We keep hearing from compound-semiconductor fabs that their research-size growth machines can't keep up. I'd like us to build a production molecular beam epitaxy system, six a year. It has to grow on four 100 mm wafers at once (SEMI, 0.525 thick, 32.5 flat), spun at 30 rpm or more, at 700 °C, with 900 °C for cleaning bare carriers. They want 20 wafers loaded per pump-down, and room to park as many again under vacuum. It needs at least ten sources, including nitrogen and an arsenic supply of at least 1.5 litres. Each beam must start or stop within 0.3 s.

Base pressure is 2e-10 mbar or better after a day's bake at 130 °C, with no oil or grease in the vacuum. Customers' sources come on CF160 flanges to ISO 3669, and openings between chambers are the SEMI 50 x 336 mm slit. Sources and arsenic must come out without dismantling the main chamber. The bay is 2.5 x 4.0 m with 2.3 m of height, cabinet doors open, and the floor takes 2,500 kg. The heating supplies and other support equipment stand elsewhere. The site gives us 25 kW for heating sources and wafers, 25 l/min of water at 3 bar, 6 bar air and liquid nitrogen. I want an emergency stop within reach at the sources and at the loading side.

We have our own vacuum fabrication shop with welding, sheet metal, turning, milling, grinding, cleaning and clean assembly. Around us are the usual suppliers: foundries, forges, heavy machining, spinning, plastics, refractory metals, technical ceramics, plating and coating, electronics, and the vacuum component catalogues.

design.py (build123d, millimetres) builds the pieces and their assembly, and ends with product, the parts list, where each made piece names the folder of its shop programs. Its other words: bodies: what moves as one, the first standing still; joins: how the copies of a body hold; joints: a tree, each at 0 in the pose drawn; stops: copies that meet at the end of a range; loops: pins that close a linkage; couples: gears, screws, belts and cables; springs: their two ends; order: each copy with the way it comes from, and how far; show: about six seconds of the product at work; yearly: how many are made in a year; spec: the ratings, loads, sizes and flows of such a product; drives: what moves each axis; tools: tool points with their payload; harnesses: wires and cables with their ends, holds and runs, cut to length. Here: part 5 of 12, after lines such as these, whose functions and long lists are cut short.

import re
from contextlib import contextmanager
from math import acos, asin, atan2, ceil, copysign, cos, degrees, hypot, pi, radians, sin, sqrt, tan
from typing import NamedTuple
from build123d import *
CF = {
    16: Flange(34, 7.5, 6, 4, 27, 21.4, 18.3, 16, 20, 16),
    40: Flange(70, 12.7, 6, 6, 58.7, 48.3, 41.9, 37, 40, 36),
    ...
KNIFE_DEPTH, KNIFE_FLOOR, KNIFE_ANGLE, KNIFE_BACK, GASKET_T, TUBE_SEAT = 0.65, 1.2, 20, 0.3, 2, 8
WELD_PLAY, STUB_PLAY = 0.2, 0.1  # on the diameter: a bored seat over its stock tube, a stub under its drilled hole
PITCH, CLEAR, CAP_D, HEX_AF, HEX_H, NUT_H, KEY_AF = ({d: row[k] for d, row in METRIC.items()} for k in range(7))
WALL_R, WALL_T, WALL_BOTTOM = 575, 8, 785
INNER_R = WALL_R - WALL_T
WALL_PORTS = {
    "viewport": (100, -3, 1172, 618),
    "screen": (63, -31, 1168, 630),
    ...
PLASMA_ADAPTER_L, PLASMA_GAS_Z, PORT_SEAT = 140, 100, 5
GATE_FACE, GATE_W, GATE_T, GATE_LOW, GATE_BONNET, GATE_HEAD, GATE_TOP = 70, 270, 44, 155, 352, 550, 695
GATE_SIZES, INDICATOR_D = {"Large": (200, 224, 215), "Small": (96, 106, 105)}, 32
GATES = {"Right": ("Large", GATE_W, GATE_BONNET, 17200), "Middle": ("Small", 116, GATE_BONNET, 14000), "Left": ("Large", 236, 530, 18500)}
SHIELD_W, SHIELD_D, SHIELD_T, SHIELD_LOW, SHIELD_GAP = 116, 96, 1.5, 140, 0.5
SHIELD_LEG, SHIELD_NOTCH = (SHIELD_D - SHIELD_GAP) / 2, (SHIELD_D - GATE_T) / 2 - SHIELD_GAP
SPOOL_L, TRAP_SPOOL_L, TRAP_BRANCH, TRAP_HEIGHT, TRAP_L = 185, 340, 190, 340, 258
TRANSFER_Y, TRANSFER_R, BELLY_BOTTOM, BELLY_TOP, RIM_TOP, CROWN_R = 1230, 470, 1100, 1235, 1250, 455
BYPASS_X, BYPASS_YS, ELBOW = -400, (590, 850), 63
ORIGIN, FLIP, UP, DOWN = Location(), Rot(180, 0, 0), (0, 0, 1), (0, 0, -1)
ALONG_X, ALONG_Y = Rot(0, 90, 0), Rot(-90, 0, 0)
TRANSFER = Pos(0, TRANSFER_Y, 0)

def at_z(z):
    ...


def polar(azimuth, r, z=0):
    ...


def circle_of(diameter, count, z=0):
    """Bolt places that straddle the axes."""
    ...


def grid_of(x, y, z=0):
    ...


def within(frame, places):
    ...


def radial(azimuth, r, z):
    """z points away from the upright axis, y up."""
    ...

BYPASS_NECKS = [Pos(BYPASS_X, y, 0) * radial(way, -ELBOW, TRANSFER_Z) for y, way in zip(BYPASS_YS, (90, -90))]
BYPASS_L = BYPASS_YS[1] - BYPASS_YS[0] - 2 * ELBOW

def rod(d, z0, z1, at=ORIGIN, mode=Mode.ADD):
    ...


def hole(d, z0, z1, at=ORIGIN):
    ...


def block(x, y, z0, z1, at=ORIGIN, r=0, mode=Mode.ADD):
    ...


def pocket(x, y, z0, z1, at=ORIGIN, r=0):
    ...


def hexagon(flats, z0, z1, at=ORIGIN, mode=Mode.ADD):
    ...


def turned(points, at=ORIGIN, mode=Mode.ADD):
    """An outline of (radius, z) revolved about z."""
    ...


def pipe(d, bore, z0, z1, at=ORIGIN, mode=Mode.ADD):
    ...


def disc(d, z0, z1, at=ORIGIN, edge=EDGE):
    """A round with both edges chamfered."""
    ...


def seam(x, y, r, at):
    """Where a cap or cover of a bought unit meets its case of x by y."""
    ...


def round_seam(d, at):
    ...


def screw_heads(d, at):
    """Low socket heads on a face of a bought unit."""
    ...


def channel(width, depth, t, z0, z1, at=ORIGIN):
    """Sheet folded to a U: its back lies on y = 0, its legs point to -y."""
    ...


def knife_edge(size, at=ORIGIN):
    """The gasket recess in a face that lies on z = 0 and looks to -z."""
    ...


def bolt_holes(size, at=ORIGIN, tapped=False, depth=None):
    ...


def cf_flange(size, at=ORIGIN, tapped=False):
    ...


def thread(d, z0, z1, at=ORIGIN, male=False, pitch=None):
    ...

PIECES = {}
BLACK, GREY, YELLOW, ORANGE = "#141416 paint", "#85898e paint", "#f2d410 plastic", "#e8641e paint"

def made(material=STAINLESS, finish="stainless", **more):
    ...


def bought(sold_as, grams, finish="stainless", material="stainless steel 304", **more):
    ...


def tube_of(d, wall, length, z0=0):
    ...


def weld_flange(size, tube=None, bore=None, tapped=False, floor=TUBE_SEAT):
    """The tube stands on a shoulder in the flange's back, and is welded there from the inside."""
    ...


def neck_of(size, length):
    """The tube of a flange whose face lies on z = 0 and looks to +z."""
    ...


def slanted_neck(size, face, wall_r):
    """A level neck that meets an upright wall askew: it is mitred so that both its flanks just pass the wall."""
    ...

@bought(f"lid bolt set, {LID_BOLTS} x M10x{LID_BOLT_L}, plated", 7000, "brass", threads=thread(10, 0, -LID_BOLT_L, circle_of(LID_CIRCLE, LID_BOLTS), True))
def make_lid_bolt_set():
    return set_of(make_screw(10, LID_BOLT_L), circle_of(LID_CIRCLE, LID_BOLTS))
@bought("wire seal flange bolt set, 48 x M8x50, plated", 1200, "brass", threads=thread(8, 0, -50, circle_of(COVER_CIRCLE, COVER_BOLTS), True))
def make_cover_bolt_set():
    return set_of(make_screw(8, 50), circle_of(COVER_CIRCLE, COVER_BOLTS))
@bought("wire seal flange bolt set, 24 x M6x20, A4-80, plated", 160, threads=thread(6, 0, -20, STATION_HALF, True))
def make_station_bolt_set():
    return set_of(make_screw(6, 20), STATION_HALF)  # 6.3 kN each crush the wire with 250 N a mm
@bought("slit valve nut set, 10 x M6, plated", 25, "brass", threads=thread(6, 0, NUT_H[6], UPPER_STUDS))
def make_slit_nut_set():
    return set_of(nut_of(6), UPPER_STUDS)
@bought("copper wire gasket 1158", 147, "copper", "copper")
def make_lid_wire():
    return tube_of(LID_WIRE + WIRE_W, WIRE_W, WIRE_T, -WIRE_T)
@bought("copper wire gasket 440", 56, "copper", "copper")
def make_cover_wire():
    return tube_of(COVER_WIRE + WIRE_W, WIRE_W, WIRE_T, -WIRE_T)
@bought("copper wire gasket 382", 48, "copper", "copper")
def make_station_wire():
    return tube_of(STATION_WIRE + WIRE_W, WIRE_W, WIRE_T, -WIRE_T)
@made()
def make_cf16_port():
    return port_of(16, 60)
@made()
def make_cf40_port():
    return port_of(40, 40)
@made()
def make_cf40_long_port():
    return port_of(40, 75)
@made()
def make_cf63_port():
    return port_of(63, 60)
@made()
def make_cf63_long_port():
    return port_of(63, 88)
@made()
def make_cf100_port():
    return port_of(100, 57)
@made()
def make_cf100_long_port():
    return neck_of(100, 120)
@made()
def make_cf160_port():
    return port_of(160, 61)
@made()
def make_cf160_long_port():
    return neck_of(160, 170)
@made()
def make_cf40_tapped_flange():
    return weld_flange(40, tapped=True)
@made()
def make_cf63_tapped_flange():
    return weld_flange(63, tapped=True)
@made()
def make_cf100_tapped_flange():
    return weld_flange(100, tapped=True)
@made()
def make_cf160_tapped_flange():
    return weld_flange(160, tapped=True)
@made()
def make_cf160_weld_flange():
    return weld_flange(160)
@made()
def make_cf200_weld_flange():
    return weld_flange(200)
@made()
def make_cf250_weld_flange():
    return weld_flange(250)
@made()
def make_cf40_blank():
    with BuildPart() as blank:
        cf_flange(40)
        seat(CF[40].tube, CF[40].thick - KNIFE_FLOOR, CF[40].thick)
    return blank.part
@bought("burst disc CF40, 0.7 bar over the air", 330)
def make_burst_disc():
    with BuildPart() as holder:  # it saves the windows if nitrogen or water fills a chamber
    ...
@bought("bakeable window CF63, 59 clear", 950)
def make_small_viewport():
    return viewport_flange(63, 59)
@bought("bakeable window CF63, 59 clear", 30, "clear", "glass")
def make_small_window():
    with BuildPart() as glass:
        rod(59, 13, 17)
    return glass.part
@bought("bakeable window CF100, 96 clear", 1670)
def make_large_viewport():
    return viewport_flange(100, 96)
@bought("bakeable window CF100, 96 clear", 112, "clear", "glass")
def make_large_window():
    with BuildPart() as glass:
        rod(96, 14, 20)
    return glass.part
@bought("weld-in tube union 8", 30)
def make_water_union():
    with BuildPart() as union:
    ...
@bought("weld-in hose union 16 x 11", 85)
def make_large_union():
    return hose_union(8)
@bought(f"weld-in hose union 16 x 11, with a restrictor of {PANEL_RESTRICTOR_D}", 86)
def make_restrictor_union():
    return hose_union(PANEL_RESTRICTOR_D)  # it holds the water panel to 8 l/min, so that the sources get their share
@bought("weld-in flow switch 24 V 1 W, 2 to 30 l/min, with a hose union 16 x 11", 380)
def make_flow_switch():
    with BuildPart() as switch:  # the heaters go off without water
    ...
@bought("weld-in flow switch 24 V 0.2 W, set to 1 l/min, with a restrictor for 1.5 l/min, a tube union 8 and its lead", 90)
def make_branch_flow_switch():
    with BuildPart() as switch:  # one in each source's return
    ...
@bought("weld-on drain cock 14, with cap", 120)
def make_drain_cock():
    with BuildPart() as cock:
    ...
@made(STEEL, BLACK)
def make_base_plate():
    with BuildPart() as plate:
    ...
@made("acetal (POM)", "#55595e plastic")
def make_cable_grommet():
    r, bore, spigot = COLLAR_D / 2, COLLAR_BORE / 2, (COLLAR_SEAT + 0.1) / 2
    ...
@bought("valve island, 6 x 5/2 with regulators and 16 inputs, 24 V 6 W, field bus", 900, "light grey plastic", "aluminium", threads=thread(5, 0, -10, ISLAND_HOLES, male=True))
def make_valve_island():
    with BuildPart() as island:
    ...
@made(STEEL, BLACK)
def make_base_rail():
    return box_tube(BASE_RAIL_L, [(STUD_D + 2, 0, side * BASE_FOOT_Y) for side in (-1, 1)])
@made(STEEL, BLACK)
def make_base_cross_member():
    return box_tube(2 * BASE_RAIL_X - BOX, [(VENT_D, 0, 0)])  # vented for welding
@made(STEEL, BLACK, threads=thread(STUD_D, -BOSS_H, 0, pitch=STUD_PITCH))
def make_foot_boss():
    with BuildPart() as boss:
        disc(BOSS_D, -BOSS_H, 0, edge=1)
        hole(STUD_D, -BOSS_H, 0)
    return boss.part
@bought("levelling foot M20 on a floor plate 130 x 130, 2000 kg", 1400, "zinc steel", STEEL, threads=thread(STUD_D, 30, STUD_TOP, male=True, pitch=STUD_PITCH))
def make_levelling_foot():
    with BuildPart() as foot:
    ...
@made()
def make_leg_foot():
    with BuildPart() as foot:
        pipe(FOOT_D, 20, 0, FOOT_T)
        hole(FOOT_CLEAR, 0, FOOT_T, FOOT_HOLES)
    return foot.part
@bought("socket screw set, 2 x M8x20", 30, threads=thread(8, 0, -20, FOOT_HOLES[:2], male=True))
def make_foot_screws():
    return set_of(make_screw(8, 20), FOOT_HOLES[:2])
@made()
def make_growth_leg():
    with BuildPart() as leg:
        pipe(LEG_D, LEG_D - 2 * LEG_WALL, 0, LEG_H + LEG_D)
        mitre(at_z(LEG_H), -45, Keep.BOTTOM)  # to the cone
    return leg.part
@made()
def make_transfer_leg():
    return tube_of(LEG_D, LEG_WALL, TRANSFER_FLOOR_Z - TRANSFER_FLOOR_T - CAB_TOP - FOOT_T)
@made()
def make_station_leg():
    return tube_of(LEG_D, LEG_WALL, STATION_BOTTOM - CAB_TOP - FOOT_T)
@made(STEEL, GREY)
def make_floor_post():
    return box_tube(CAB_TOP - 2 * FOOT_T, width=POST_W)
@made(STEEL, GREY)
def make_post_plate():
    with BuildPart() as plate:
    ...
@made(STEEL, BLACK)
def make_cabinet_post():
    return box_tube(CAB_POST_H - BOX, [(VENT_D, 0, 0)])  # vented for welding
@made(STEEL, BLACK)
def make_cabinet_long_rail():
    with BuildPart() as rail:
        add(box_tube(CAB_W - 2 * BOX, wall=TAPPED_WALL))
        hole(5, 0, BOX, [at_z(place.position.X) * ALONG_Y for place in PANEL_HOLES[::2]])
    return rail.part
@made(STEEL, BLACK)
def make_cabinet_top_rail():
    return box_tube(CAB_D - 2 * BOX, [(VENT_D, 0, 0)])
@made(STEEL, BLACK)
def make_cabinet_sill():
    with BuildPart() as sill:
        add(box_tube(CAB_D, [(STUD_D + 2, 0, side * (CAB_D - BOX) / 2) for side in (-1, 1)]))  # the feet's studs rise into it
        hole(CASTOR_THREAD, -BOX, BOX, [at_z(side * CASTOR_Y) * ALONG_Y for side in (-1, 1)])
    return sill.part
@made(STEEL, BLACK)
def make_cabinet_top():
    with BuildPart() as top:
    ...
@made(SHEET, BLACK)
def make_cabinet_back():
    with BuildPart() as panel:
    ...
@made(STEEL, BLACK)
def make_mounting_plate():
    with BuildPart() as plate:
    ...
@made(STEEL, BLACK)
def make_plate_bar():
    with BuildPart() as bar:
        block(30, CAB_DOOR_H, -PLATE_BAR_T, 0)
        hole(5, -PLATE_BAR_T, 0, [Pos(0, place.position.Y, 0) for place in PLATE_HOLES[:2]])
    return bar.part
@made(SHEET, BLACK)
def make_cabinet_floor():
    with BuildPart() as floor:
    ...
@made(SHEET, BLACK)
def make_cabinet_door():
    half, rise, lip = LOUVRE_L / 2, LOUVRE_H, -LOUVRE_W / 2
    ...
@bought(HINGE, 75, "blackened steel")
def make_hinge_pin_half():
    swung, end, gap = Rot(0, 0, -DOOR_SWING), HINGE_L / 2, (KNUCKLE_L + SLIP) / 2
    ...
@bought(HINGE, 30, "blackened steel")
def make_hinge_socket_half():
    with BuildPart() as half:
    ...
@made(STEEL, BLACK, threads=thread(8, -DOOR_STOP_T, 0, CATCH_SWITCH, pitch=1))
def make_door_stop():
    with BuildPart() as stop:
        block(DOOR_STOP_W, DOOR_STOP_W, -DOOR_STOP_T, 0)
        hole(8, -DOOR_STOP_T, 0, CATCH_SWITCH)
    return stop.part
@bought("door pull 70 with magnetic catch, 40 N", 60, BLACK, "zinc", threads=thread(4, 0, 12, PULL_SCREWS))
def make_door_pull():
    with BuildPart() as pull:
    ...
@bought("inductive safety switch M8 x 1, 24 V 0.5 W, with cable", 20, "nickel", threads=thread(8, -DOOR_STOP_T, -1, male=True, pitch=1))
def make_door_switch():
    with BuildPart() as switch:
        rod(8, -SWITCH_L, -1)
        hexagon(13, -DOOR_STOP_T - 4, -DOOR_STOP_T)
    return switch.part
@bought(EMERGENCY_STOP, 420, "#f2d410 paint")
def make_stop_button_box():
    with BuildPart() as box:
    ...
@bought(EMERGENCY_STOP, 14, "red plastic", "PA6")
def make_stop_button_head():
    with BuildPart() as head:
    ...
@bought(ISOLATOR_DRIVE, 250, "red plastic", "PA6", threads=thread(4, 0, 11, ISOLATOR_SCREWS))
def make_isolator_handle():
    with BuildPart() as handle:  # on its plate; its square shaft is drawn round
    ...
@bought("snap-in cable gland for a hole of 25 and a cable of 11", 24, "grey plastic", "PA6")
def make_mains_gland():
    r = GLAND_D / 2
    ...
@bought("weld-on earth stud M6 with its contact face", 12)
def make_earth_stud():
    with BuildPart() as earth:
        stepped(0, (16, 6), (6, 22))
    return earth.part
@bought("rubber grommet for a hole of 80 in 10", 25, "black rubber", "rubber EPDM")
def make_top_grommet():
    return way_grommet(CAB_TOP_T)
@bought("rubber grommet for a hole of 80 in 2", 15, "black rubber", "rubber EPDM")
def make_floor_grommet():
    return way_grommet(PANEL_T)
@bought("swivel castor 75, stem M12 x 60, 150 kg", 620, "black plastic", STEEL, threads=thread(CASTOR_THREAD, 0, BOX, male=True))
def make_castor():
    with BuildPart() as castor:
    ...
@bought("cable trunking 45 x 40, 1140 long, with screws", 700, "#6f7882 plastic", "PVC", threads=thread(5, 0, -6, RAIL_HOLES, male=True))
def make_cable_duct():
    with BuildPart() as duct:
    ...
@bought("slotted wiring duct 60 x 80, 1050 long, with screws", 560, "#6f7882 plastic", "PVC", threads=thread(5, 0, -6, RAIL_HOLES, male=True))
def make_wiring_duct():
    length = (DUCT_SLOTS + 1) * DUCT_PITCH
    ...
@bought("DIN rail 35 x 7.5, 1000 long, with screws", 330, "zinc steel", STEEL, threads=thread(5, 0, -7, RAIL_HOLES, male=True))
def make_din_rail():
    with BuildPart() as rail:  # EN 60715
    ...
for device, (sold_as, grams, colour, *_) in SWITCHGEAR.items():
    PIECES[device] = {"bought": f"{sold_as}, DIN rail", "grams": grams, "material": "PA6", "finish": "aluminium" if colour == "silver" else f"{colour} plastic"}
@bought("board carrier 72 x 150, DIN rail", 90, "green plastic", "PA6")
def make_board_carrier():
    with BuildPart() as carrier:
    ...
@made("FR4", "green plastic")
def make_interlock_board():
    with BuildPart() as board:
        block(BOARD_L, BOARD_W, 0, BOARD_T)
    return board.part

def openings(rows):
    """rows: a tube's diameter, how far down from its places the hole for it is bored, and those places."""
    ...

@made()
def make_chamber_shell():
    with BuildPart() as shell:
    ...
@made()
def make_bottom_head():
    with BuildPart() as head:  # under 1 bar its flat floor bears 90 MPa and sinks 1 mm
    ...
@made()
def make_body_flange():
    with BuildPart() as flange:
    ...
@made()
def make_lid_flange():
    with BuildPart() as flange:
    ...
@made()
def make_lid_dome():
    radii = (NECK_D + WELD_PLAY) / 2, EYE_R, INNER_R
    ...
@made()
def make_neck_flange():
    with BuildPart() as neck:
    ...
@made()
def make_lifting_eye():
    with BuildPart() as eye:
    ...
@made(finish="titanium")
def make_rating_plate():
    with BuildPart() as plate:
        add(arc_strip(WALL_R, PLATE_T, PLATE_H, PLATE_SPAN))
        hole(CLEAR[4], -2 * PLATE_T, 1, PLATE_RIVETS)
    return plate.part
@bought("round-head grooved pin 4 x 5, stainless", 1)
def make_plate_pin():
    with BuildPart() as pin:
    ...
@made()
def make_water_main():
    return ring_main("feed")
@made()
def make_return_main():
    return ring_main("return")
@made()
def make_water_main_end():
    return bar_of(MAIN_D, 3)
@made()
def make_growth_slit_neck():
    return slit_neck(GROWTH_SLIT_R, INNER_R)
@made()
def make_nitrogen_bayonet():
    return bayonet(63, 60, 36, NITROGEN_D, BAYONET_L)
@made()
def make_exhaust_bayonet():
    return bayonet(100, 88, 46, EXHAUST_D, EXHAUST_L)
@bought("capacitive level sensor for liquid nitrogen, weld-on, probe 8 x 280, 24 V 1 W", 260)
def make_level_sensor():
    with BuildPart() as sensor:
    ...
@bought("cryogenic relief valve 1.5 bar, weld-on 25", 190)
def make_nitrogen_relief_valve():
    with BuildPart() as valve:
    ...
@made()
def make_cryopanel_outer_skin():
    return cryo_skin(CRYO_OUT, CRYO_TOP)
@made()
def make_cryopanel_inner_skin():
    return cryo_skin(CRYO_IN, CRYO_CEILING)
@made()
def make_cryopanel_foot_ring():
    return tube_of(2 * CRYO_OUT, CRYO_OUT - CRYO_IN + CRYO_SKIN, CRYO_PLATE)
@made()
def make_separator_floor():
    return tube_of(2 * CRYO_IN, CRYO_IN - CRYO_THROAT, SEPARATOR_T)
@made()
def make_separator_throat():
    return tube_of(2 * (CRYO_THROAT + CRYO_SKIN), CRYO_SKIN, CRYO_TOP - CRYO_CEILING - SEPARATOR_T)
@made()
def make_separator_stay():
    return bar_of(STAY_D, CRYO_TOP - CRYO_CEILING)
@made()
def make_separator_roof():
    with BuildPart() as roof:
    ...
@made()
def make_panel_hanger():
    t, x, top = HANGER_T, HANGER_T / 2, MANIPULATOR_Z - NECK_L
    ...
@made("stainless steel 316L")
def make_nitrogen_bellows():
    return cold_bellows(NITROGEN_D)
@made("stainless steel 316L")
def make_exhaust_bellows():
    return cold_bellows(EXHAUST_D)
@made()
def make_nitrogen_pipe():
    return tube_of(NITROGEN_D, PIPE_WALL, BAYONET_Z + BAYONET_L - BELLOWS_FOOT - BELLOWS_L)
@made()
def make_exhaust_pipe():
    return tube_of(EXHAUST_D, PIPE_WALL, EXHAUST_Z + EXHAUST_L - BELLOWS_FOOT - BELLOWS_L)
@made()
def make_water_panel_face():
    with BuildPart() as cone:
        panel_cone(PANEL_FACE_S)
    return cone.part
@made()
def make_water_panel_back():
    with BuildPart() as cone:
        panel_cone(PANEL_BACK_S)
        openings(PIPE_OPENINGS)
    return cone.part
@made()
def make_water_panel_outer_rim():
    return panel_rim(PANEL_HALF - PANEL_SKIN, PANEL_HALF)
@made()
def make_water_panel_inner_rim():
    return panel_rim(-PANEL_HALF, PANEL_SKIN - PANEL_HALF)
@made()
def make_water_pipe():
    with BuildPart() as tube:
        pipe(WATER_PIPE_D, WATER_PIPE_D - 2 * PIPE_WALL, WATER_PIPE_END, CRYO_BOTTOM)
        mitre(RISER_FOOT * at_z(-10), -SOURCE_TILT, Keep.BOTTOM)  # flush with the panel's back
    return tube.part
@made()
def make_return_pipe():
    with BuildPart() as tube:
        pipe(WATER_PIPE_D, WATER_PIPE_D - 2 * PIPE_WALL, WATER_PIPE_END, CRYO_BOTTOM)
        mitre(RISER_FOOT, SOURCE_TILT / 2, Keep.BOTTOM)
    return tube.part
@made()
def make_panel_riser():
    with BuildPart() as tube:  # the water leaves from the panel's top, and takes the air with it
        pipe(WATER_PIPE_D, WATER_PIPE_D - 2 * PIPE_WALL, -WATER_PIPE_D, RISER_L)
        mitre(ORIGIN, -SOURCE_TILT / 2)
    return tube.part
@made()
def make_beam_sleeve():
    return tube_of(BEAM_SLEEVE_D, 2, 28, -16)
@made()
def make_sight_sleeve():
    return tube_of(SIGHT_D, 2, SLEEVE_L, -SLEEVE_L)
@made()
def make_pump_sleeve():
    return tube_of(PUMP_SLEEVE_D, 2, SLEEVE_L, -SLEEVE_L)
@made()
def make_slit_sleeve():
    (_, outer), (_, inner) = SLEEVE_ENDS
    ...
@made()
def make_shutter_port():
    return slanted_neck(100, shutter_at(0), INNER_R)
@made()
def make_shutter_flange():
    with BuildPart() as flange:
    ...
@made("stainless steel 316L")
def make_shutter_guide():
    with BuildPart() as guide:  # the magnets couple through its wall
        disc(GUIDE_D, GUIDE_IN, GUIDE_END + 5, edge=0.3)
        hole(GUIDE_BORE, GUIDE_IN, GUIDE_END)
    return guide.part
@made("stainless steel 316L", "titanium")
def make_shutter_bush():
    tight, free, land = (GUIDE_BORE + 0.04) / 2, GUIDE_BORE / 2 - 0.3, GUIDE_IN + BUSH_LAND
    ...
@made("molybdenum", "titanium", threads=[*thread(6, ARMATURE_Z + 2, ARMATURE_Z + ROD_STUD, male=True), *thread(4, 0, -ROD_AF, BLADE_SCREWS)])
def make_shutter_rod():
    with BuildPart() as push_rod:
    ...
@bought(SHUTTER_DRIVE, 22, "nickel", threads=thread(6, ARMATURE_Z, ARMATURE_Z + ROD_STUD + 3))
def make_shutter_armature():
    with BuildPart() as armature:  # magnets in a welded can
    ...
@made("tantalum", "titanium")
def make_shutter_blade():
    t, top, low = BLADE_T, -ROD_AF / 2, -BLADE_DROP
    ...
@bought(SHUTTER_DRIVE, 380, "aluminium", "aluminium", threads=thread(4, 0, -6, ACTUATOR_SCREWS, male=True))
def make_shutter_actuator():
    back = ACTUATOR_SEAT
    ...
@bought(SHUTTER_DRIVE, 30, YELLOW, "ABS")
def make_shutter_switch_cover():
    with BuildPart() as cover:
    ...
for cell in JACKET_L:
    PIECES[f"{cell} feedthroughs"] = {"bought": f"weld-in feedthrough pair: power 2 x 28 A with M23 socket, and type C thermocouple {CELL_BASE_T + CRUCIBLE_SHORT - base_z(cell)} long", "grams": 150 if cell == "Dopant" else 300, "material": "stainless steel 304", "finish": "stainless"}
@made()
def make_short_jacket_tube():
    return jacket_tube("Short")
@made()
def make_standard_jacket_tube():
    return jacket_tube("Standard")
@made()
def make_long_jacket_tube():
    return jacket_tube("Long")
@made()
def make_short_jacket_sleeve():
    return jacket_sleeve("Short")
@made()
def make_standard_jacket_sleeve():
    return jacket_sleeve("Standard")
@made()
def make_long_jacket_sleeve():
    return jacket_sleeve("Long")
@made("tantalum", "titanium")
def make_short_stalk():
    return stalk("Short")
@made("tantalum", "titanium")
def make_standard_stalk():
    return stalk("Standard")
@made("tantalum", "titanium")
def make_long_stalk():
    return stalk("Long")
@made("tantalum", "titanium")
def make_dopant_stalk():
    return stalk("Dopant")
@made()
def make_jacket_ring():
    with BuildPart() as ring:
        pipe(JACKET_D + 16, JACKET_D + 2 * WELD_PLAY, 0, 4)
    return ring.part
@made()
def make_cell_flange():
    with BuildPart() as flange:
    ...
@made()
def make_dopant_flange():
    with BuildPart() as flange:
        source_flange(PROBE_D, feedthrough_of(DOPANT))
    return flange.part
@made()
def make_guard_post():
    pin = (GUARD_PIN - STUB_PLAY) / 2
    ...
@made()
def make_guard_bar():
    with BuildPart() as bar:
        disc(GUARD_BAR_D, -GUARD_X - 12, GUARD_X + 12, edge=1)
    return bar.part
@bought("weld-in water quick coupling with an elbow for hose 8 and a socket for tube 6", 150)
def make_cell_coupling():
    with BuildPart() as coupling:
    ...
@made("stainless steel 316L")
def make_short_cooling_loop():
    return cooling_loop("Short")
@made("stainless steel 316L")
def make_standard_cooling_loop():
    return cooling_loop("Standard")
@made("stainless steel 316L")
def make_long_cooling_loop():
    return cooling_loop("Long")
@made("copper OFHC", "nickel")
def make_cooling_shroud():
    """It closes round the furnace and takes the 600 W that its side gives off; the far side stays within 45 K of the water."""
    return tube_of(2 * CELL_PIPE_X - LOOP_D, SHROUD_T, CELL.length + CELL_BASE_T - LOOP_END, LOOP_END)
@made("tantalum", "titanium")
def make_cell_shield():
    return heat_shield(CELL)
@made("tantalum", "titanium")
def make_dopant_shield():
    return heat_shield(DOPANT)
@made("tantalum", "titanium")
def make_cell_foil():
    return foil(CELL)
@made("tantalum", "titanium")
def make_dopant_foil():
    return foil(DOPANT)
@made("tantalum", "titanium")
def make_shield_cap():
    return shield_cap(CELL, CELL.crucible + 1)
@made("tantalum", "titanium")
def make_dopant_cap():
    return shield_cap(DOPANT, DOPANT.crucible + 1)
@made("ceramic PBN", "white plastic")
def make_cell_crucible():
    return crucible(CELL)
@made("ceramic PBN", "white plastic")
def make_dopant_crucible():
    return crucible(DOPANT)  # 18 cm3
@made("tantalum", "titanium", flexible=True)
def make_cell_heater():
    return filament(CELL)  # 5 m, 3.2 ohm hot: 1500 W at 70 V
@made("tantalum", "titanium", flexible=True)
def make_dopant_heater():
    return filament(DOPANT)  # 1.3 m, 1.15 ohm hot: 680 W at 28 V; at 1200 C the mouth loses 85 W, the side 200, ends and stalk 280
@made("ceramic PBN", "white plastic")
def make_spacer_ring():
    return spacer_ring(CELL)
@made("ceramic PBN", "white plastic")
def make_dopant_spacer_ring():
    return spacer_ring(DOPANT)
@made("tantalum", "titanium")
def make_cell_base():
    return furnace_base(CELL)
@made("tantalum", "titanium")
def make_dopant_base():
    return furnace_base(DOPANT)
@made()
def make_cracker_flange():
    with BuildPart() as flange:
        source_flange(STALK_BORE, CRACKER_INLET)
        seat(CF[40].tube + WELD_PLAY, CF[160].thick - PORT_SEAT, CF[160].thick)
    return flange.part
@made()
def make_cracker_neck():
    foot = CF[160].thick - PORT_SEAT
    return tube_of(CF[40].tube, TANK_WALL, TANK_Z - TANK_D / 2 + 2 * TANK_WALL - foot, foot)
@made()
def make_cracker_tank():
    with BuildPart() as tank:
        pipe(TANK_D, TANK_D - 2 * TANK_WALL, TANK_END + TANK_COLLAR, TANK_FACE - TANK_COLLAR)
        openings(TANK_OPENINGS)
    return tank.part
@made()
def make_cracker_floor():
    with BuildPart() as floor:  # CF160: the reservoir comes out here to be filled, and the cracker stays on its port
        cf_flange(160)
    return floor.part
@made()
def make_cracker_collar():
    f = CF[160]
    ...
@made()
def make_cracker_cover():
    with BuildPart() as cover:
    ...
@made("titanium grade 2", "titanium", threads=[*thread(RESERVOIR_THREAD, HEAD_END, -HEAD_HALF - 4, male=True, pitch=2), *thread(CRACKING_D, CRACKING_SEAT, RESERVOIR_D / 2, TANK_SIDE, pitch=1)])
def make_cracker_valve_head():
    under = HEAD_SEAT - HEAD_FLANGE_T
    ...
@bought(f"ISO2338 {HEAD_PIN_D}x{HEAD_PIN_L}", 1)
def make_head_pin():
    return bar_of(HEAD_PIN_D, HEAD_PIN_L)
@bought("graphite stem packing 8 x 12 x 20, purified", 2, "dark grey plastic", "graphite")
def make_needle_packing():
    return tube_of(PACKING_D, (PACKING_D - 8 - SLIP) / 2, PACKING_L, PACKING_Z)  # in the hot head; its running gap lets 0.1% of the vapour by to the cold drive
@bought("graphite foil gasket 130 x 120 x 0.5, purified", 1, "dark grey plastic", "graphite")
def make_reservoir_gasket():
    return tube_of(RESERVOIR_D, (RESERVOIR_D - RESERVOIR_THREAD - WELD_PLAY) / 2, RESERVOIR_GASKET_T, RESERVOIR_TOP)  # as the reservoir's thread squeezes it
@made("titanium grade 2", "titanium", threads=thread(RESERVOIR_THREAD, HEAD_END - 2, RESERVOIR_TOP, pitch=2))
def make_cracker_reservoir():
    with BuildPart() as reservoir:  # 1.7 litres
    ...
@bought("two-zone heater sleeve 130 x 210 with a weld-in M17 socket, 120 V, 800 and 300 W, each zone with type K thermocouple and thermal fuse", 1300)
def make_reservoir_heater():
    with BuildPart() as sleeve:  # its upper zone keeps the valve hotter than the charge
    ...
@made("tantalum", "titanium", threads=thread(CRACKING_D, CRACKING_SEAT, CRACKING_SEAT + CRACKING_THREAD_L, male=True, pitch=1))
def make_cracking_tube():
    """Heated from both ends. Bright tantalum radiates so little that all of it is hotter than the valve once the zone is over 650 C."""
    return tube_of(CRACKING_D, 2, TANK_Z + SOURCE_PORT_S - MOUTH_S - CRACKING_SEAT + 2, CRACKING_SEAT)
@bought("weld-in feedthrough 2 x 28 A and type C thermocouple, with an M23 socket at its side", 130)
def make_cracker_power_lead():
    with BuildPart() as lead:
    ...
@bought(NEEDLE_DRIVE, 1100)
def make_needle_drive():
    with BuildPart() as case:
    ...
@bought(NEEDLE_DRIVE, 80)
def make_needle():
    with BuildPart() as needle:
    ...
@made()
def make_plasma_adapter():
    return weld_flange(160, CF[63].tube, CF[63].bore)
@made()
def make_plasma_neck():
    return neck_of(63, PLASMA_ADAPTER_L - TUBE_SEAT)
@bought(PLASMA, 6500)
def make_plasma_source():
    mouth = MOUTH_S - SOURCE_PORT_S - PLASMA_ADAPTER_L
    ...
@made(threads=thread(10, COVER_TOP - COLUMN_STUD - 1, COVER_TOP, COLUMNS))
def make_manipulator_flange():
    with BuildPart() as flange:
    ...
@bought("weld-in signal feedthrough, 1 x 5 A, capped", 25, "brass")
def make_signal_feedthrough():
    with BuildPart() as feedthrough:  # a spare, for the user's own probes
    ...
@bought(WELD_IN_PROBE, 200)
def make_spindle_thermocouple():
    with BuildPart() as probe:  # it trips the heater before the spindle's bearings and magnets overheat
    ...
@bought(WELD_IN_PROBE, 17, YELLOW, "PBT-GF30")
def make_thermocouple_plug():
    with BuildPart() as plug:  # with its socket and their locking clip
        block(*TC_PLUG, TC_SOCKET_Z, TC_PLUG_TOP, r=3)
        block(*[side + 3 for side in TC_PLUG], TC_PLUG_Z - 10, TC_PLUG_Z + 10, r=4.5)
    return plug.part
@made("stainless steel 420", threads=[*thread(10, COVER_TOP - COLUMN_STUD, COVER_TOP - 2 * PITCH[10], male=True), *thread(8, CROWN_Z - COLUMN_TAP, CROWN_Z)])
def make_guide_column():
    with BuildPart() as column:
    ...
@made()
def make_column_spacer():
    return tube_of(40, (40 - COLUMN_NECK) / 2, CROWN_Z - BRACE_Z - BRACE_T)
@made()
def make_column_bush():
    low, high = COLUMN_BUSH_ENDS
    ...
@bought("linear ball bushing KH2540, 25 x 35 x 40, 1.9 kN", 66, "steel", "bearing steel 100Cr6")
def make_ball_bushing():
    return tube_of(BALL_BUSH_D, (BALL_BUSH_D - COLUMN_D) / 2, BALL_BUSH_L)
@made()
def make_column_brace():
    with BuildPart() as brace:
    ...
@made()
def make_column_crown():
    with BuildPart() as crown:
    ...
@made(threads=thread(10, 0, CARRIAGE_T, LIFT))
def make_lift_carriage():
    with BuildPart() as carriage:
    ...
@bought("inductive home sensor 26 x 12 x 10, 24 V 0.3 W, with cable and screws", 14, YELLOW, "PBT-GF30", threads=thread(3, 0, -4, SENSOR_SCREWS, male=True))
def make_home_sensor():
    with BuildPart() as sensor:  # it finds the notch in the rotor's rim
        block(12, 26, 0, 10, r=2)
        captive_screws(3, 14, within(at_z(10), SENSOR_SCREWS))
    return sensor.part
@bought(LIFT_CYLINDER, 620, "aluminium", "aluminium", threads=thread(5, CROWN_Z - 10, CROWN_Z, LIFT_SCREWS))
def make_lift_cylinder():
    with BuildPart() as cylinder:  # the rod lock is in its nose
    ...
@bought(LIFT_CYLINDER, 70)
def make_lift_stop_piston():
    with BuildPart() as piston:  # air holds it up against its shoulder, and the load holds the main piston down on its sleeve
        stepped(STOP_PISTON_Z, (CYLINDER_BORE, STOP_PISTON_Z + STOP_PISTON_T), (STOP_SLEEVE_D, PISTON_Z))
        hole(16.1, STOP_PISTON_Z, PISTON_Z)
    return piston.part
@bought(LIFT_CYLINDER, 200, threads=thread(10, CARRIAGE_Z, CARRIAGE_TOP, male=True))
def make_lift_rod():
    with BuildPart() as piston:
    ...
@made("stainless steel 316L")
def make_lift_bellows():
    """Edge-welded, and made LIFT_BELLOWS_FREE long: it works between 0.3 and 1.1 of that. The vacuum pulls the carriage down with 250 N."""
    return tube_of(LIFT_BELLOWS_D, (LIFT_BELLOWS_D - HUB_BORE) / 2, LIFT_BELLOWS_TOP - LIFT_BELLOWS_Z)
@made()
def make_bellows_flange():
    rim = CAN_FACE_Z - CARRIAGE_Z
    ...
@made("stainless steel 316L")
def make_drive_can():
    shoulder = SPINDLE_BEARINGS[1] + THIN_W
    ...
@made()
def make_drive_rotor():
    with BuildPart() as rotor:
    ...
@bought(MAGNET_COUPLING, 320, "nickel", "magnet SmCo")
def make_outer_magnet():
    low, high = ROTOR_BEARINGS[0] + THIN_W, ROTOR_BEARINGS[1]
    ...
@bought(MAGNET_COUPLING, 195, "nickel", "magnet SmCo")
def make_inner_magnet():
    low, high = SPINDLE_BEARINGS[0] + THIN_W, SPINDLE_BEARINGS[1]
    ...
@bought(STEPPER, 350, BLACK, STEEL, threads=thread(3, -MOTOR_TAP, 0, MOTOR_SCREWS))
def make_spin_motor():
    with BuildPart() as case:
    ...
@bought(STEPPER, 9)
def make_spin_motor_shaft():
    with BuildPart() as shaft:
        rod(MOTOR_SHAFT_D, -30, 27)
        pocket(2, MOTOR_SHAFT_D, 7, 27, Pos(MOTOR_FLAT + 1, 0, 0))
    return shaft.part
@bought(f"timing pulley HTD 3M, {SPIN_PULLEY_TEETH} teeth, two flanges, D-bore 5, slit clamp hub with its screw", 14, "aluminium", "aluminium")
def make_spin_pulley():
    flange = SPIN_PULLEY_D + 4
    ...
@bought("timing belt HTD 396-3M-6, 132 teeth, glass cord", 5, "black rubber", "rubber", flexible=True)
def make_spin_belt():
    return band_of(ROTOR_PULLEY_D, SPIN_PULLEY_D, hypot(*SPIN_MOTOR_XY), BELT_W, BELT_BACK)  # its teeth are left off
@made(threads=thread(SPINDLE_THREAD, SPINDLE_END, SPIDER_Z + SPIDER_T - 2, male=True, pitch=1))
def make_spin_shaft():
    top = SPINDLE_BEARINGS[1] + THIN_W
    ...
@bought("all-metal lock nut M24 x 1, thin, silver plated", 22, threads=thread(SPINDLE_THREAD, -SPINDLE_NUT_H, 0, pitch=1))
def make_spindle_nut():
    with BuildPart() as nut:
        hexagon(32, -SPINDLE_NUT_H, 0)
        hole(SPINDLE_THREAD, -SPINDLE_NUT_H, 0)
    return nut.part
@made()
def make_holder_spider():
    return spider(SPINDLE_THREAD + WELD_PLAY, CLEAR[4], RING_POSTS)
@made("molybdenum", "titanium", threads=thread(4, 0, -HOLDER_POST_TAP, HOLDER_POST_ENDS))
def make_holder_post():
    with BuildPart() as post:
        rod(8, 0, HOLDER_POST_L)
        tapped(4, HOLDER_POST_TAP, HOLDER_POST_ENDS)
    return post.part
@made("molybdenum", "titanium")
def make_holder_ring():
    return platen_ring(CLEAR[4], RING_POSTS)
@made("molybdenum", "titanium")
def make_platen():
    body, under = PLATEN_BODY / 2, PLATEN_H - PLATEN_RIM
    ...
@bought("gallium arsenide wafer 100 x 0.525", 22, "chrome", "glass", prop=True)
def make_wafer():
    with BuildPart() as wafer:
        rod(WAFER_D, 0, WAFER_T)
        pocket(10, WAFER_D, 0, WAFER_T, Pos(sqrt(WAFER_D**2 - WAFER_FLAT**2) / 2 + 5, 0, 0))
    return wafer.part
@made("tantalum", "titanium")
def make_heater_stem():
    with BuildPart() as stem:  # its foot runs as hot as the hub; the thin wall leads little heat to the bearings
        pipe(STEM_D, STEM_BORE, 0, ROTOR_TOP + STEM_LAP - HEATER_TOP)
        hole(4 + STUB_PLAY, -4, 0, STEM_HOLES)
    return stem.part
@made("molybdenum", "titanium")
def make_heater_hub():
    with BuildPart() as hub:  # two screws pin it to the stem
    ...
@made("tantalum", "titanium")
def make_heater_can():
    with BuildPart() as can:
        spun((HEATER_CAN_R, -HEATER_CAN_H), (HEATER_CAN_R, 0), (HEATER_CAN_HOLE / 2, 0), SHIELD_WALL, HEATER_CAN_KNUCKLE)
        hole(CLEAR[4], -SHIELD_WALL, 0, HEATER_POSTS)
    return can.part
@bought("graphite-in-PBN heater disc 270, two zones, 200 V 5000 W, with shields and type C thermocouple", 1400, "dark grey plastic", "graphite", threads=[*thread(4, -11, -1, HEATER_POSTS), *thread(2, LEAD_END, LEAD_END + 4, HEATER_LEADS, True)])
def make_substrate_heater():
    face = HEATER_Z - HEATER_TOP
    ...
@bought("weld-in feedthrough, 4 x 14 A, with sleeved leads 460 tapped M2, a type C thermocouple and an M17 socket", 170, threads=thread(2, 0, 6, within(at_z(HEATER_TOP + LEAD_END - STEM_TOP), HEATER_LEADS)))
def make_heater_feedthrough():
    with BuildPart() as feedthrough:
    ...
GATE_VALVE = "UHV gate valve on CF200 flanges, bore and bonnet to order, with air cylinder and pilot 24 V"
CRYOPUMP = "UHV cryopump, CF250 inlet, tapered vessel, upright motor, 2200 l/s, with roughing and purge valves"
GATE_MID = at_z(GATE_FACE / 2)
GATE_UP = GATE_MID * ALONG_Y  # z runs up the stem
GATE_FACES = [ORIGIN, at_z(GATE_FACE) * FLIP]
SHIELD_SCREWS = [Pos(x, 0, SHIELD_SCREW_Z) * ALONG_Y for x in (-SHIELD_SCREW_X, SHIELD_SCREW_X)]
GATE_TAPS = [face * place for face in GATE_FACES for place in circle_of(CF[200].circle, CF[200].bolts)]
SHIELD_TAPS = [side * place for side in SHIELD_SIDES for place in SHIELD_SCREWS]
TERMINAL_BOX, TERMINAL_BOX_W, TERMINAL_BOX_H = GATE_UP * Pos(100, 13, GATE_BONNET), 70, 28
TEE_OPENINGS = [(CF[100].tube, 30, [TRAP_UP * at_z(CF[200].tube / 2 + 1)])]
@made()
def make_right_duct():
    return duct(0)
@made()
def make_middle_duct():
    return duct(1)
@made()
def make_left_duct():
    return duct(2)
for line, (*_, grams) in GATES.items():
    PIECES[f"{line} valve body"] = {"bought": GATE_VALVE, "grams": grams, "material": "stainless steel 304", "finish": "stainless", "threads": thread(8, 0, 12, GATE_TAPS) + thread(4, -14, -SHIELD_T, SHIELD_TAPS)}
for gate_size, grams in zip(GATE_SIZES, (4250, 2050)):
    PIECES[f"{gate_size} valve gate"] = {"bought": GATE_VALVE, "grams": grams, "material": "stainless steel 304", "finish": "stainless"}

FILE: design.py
def make_valve_body(line):
    size, width, bonnet, _ = GATES[line]
    bore, side, stroke = GATE_SIZES[size]
    with BuildPart() as body:
        block(GATE_W, GATE_T, -GATE_LOW, SHIELD_LOW - 1, GATE_UP, r=3)
        block(width, GATE_T, SHIELD_LOW - 1, bonnet, GATE_UP, r=3)
        seam(GATE_W, GATE_T, 3, GATE_UP * at_z(SHIELD_LOW - 8))  # the bonnet's joint
        rod(CF[200].outside, 0, GATE_FACE)
        rod(60, bonnet, GATE_HEAD, GATE_UP)  # houses the stem's bellows
        block(SHIELD_W - 2 * SHIELD_T - 1, SHIELD_D - 2 * SHIELD_T, GATE_HEAD - 16, GATE_HEAD, GATE_UP, r=3)
        if line == "Right":
            block(TERMINAL_BOX_W, TERMINAL_BOX_W, 0, TERMINAL_BOX_H, TERMINAL_BOX, r=3)
            seam(TERMINAL_BOX_W, TERMINAL_BOX_W, 3, TERMINAL_BOX * at_z(TERMINAL_BOX_H - 4))
            screw_heads(5, within(TERMINAL_BOX, grid_of(29, 29, TERMINAL_BOX_H)))
        hole(bore, 0, GATE_FACE)
        pocket(side + 0.4, 20.2, -side / 2, stroke + side / 2, GATE_UP)
        hole(16.2, 0, GATE_HEAD, GATE_UP)
        hole(INDICATOR_D + 0.2, GATE_HEAD - 75, GATE_HEAD, GATE_UP)
        knife_edge(200, GATE_FACES)
        hole(8, 0, 12, GATE_TAPS)
        hole(4, -14, 0, SHIELD_TAPS)
    return body.part


def make_valve_gate(size):
    _, side, stroke = GATE_SIZES[size]
    with BuildPart() as gate:
        block(side, side, -10, 10, GATE_MID * Pos(0, stroke, 0), r=side // 3)
        rod(16, stroke, GATE_TOP, GATE_UP)
        turned([(0, 0), (13, 0), (13, 34), (INDICATOR_D / 2, 34), (INDICATOR_D / 2, 46), (0, 46)], GATE_UP * at_z(GATE_TOP))  # it stands out while the valve is open
    return gate.part


@bought(GATE_VALVE, 2700, BLACK, "aluminium")
def make_valve_actuator():
    with BuildPart() as actuator:
        block(78, 66, GATE_HEAD, GATE_TOP, GATE_UP, r=6)
        pocket(4, 6, GATE_HEAD + 7, GATE_TOP - 7, within(GATE_UP, grid_of(38, 14)))  # switch slots
        seam(78, 66, 6, [GATE_UP * at_z(z) for z in (GATE_HEAD + 6, GATE_TOP - 6)])  # end caps
        screw_heads(8, within(GATE_UP, grid_of(31, 25, GATE_TOP)))
        screw_heads(6, GATE_UP * radial(90, 33, GATE_HEAD + 68))
        disc(INDICATOR_D + 8, GATE_TOP - 1, GATE_TOP + 4, GATE_UP)
        block(24, 38, GATE_HEAD + 2, GATE_HEAD + 68, GATE_UP * Pos(49, -2, 0), r=4)  # pilot valve
        screw_heads(4, within(GATE_UP * Pos(61, -2, GATE_HEAD + 50) * ALONG_X, grid_of(12, 11)))
        rod(24, 55, 88, GATE_MID * Pos(0, GATE_HEAD + 22, -8) * ALONG_X)
        hexagon(27, 70, 78, GATE_MID * Pos(0, GATE_HEAD + 22, -8) * ALONG_X)
        rod(15, 88, 112, GATE_MID * Pos(0, GATE_HEAD + 22, -8) * ALONG_X)
        block(16, 14, GATE_TOP - 80, GATE_TOP - 54, GATE_UP * Pos(-36, -38, 0), r=3)  # switch socket
        round_seam(15, GATE_MID * Pos(104, GATE_HEAD + 22, -8) * ALONG_X)
        hole(INDICATOR_D + 0.2, GATE_HEAD, GATE_TOP + 4, GATE_UP)
    return actuator.part


def stem_cover(bonnet):
    with BuildPart() as cover:
        channel(SHIELD_W, SHIELD_LEG, SHIELD_T, SHIELD_LOW, GATE_HEAD)
        pocket(SHIELD_W, SHIELD_D - 2 * SHIELD_NOTCH, SHIELD_LOW, bonnet + SHIELD_GAP, Pos(0, -SHIELD_D / 2, 0))
        hole(CLEAR[4], -SHIELD_T, 0, SHIELD_SCREWS)
    return cover.part


@made("stainless steel 304")
def make_stem_cover():
    return stem_cover(GATE_BONNET)


@made("stainless steel 304")
def make_left_stem_cover():
    return stem_cover(GATES["Left"][2])


@made()
def make_spool_tube():
    return tube_of(CF[200].tube, 3, SPOOL_L - 2 * TUBE_SEAT, TUBE_SEAT)


@made()
def make_tee_tube():
    with BuildPart() as tube:
        pipe(CF[200].tube, CF[200].bore, TUBE_SEAT, TRAP_SPOOL_L - TUBE_SEAT)
        openings(TEE_OPENINGS)
    return tube.part


@bought("titanium sublimation pump CF100 with terminal head, 8 V 400 W", 3200)
def make_sublimation_pump():
    with BuildPart() as pump:
        cf_flange(100)
        rod(50, 5, 30)
        rod(6, -260, 5, circle_of(30, 3))  # filament rods
    return pump.part


@bought("titanium sublimation pump CF100 with terminal head, 8 V 400 W", 600, BLACK, "aluminium")
def make_sublimation_head():
    with BuildPart() as head:
        block(80, 80, 30, 76, r=5)
        rod(22, 76, 96)
    return head.part


PUMP_L = 296
COLD_HEAD = at_z(PUMP_L + 58) * ALONG_Y
HELIUM_PORTS = [Pos(x, 19, PUMP_L + 128) * ALONG_Y for x in (-18, 18)]
PURGE_VALVE, ROUGHING_VALVE = Pos(0, -70, PUMP_L + 22), Pos(-62, 30, PUMP_L + 22)
PURGE_OUTLET, ROUGHING_OUTLET = (valve * at_z(z) * Rot(0, -90, 0) * at_z(36) for valve, z in ((PURGE_VALVE, 10), (ROUGHING_VALVE, 20)))


def cold_arrays():
    """Radiation shield, charcoal cones and louvre"""
    turned([(92, 20), (94, 20), (94, 240), (20, 240), (20, PUMP_L - 14), (0, PUMP_L - 14), (0, 70), (12, 70), (12, 238), (92, 238)])
    turned([(10, 0), (65, 25), (65, 27), (10, 2)], [at_z(z) for z in (72, 102, 132, 162)])
    block(186, 3, 20, 36)
    for r in (15, 40, 65):
        turned([(r, 21), (r + 2, 21), (r + 22, 35), (r + 20, 35)])


def regeneration_valves():
    """The pump is purged and roughed behind its shut gate"""
    rod(34, 0, 44, ROUGHING_VALVE)
    rod(8, 44, 52, ROUGHING_VALVE)
    disc(30, 52, 64, ROUGHING_VALVE, 2)
    rod(18, -36, 0, ROUGHING_OUTLET)
    block(21, 21, 0, 20, PURGE_VALVE, r=2)
    rod(14, -24, 0, PURGE_VALVE * at_z(10) * ALONG_Y)
    rod(8, -36, 0, PURGE_OUTLET)
    hexagon(12, -12, -1, PURGE_OUTLET)


@bought(CRYOPUMP, 15350)
def make_cryopump_vessel():
    back = CF[250].thick
    with BuildPart() as vessel:
        cf_flange(250)
        turned([(0, back), (118, back), (100, PUMP_L - 14), (101, PUMP_L - 14), (101, PUMP_L), (35, PUMP_L), (35, PUMP_L + 26), (0, PUMP_L + 26)])
        turned([(0, 0), (115, 0), (115, back), (97, PUMP_L - 14), (0, PUMP_L - 14)], mode=Mode.SUBTRACT)
        cold_arrays()
        round_seam(202, at_z(PUMP_L - 7))
        screw_heads(9, [polar(azimuth, 88, PUMP_L) for azimuth in (-40, -140)])
        block(70, 72, 0, 72, COLD_HEAD, r=8)  # valve housing of the refrigerator
        rod(46, -30, 92, COLD_HEAD)
        round_seam(46, [COLD_HEAD * at_z(z) for z in (78, 86)])
        screw_heads(8, [COLD_HEAD * radial(side, 35, 36) * place for side in (0, 180) for place in grid_of(18, 24)])
        rod(18, -62, -30, COLD_HEAD)
        hexagon(24, -62, -54, COLD_HEAD)
        helium = [Pos(x, 45, PUMP_L + 90) for x in (-18, 18)]
        rod(16, 0, 48, helium)
        rod(14, -26, 0, [place * at_z(38) * ALONG_Y for place in helium])
        hexagon(21, 0, 14, HELIUM_PORTS)
        rod(20, -22, 0, [PURGE_VALVE, ROUGHING_VALVE])
        rod(22, PUMP_L, PUMP_L + 42, Pos(72, 22, 0))
        rod(16, 22, 72, Pos(72, 0, PUMP_L + 30) * ALONG_Y)
        regeneration_valves()
        block(80, 80, 196, 200, COLD_HEAD, r=12)  # the motor's cap
        rod(46, 200, 214, COLD_HEAD)
        screw_heads(7, within(COLD_HEAD, grid_of(30, 30, 200)))
    return vessel.part


@bought(CRYOPUMP, 4620, BLACK, "aluminium")
def make_cryopump_motor():
    with BuildPart() as motor:
        block(84, 84, 92, 196, COLD_HEAD, r=12)
        seam(84, 84, 12, COLD_HEAD * at_z(188))
        pocket(6, 22, -1.5, 0, COLD_HEAD * radial(-90, 42, 140), r=2)
        rod(52, 72, 98, Pos(72, 0, PUMP_L + 30) * ALONG_Y)  # the relief valve beside it
        round_seam(52, Pos(72, 84, PUMP_L + 30) * ALONG_Y)
    return motor.part


@made()
def make_roughing_cover():
    return weld_flange(250, CF[100].tube, CF[100].bore)


@made()
def make_trap_tube():
    return neck_of(100, TRAP_L)


@made()
def make_trap_end():
    return tube_of(CF[100].tube, (CF[100].tube - CF[40].tube - WELD_PLAY) / 2, 6)


def angle_valve():
    """Inlet on z = 0, outlet toward +x."""
    side = at_z(ELBOW) * ALONG_X
    rod(40, 10, 40)
    rod(48, 40, 100)
    rod(38, 0, ELBOW - 10, side)
    cf_flange(40)
    cf_flange(40, side * at_z(ELBOW) * FLIP, tapped=True)
    hole(34, 0, 85)
    hole(32, 0, ELBOW, side)


VALVE_OUTLET = at_z(ELBOW) * ALONG_X * at_z(ELBOW)
OUTLET_THREADS = thread(6, -CF[40].thick, 0, within(VALVE_OUTLET, circle_of(CF[40].circle, CF[40].bolts)))


@bought("all-metal angle valve CF40, hand operated", 1500, threads=OUTLET_THREADS)
def make_hand_valve():
    with BuildPart() as valve:
        angle_valve()
        rod(14, 100, 118)
        hexagon(22, 118, 134)
    return valve.part


BYPASS_VALVE = "UHV angle valve CF40 with air cylinder, outlet tapped"
POPPET_D, POPPET_Z, POPPET_T, POPPET_STEM, POPPET_PISTON_Z, POPPET_STROKE = 40, 45, 6, 10, 120, 28


@bought(BYPASS_VALVE, 1150, threads=OUTLET_THREADS)
def make_bypass_valve():
    with BuildPart() as valve:
        angle_valve()
        hole(POPPET_D + 2, POPPET_Z, 85)
        hole(POPPET_STEM + 0.1, 85, 100)
    return valve.part


@bought(BYPASS_VALVE, 450, ORANGE, "aluminium")
def make_bypass_actuator():
    with BuildPart() as actuator:
        block(52, 52, 100, 185, r=6)
        rod(14, 185, 210)
        hexagon(17, 185, 192)
        seam(52, 52, 6, at_z(177))
        pocket(12, 40, -1, 0, [radial(side, 26, 150) for side in (0, 180)], r=5)  # indicator windows
        hole(POPPET_STEM + 0.1, 100, POPPET_PISTON_Z)
        hole(POPPET_D + 0.1, POPPET_PISTON_Z - 2, POPPET_PISTON_Z + POPPET_T + POPPET_STROKE)
    return actuator.part


@bought(BYPASS_VALVE, 160)
def make_bypass_poppet():
    with BuildPart() as poppet:
        rod(POPPET_D, 0, POPPET_T, [at_z(POPPET_Z), at_z(POPPET_PISTON_Z)])
        rod(POPPET_STEM, POPPET_Z, POPPET_PISTON_Z)
    return poppet.part


@bought("vacuum elbow CF40, one flange tapped", 700, threads=OUTLET_THREADS)
def make_bypass_elbow():
    with BuildPart() as elbow:
        rod(40, 10, ELBOW + 22)
        rod(38, -ELBOW, -10, VALVE_OUTLET)
        cf_flange(40)
        cf_flange(40, VALVE_OUTLET * FLIP, tapped=True)
        hole(34, 0, ELBOW + 18)
        hole(32, -ELBOW, 0, VALVE_OUTLET)
    return elbow.part


@made()
def make_growth_bypass_port():
    return slanted_neck(40, BYPASS_NECKS[0], INNER_R)


@made()
def make_transfer_bypass_port():
    return slanted_neck(40, TRANSFER.inverse() * BYPASS_NECKS[1], TRANSFER_R - WALL_T)


@bought(f"flexible bellows connector CF40, {BYPASS_L} long, one flange rotatable", 720)
def make_bypass_bellows():
    with BuildPart() as connector:  # it takes up 3 of error between the two chambers' ports
        rod(CF[40].tube, TUBE_SEAT, BYPASS_L - TUBE_SEAT)
        disc(CF[40].tube + 6, -2, 2, [at_z(BYPASS_L / 2 + 6 * k) for k in range(-3, 4)], 1)
        for end in (ORIGIN, at_z(BYPASS_L) * FLIP):
            cf_flange(40, end)
        hole(CF[40].bore, 0, BYPASS_L)
    return connector.part


# ---------------------------------------------------------------- instruments

SCREEN_VALVE = "vacuum gate valve CF63, thin pattern, with air cylinder"
SCREEN_GATE_T, SCREEN_STROKE, SCREEN_NIPPLE_L, SCREEN_TUBE, VIEW_SHUTTER_T = 40, 70, 105, 50, 48
GAUGE_FACE = CF[100].thick + 40 - PORT_SEAT
SCREEN_UP = at_z(SCREEN_GATE_T / 2) * ALONG_Y
CAMERA = "diffraction screen camera on a CF63 mount, with fibre head, 12 V 4 W"
CAMERA_RING_T, GUN_L, ANALYSER_L = 3.5, 280, 200
VENT_LINE, VENT_RUN, VENT_RUN_L = "vent line CF16 with two air-operated diaphragm valves", at_z(50) * ALONG_X, 270


@bought(SCREEN_VALVE, 3900)
def make_screen_valve_body():
    with BuildPart() as body:
        rod(CF[63].outside, 0, SCREEN_GATE_T)
        block(82, 26, 0, 140, SCREEN_UP, r=3)
        block(88, 46, 140, 156, SCREEN_UP, r=3)
        hole(60, 0, SCREEN_GATE_T)
        pocket(66.4, 10.2, -33, SCREEN_STROKE + 33, SCREEN_UP)
        hole(8.2, 0, 156, SCREEN_UP)
        knife_edge(63, [ORIGIN, at_z(SCREEN_GATE_T) * FLIP])
        bolt_holes(63, tapped=True, depth=14)
        bolt_holes(63, at_z(SCREEN_GATE_T) * FLIP, tapped=True, depth=14)
        block(58, 50, 156, 182, SCREEN_UP, r=3)  # actuator
        block(48, 48, 182, 274, SCREEN_UP, r=9)
        seam(58, 50, 3, SCREEN_UP * at_z(168))
        seam(48, 48, 9, SCREEN_UP * at_z(268))
        pocket(3, 4, 186, 264, within(SCREEN_UP, grid_of(24, 9)))  # switch slots
        screw_heads(6, [*within(SCREEN_UP, grid_of(16, 16, 274)), *within(SCREEN_UP, grid_of(37, 15, 156))])
        rod(8, 274, 298, SCREEN_UP * Pos(-17, 0, 0))
        block(30, 9, 282, 291, SCREEN_UP * Pos(-22, 0, 0))
        hole(8.2, 156, 260, SCREEN_UP)
    return body.part


PIECES["Screen valve body"]["threads"] = thread(8, 0, 14, [face * place for face in (ORIGIN, at_z(SCREEN_GATE_T) * FLIP) for place in circle_of(CF[63].circle, CF[63].bolts)])


@bought(SCREEN_VALVE, 350)
def make_screen_valve_gate():
    with BuildPart() as gate:
        block(66, 66, -5, 5, Pos(0, SCREEN_STROKE, SCREEN_GATE_T / 2), r=20)
        rod(8, SCREEN_STROKE, 255, SCREEN_UP)
    return gate.part


@made()
def make_screen_port():
    with BuildPart() as port:
        rod(CF[63].tube, INNER_R - 3 - WALL_PORTS["screen"][3], -10)
        cf_flange(63, FLIP)
        hole(CF[63].bore, -WALL_R, 0)
    return port.part


@made()
def make_screen_nipple():
    return tube_of(SCREEN_TUBE, 2, SCREEN_NIPPLE_L - 2 * TUBE_SEAT, TUBE_SEAT - SCREEN_NIPPLE_L)


@made()
def make_screen_flange():
    return weld_flange(63, SCREEN_TUBE, SCREEN_TUBE - 4)


@made()
def make_screen_tapped_flange():
    return weld_flange(63, SCREEN_TUBE, SCREEN_TUBE - 4, tapped=True)


@bought(CAMERA, 860, BLACK, "aluminium")
def make_screen_camera():
    with BuildPart() as camera:
        pipe(108, 74, 0, CAMERA_RING_T)
        pipe(76, 73, 0, 12)
        rod(76, 10, 14)
        rod(36, 14, 45)
        block(36, 36, 45, 85, r=4)
        rod(10, -68, -18, at_z(65) * ALONG_Y)
        block(24, 20, 0, CAMERA_RING_T, Pos(0, -60, 0))
        block(78, 8, 0, 110, Pos(0, -70, 0))
        screw_heads(6, [Pos(x, -66, z) * ALONG_Y for x in (-30, 30) for z in (30, 100)])
        round_seam(36, [at_z(24), at_z(34)])
        seam(36, 36, 4, at_z(78))
        bolt_holes(63, depth=CAMERA_RING_T)
        turned([(0, -178), (5, -178), (5, -168), (12, -168), (12, -88), (6, -88), (6, -74), (0, -74)], Pos(-26, 0, 12) * ALONG_Y)  # fibre head
    return camera.part


@bought("viewport shutter CF100 with rotary air actuator", 3600)
def make_viewport_shutter():
    with BuildPart() as body:
        pipe(CF[100].outside, CF[100].bore, 0, VIEW_SHUTTER_T)
        pipe(CF[100].outside, CF[100].outside - 8, 16, VIEW_SHUTTER_T - 16, mode=Mode.SUBTRACT)
        rod(14, -82, -60, at_z(VIEW_SHUTTER_T / 2) * ALONG_Y)
        knife_edge(100, [ORIGIN, at_z(VIEW_SHUTTER_T) * FLIP])
        bolt_holes(100, depth=VIEW_SHUTTER_T)
        hole(6.1, -82, 56, at_z(VIEW_SHUTTER_T / 2) * ALONG_Y)
    return body.part
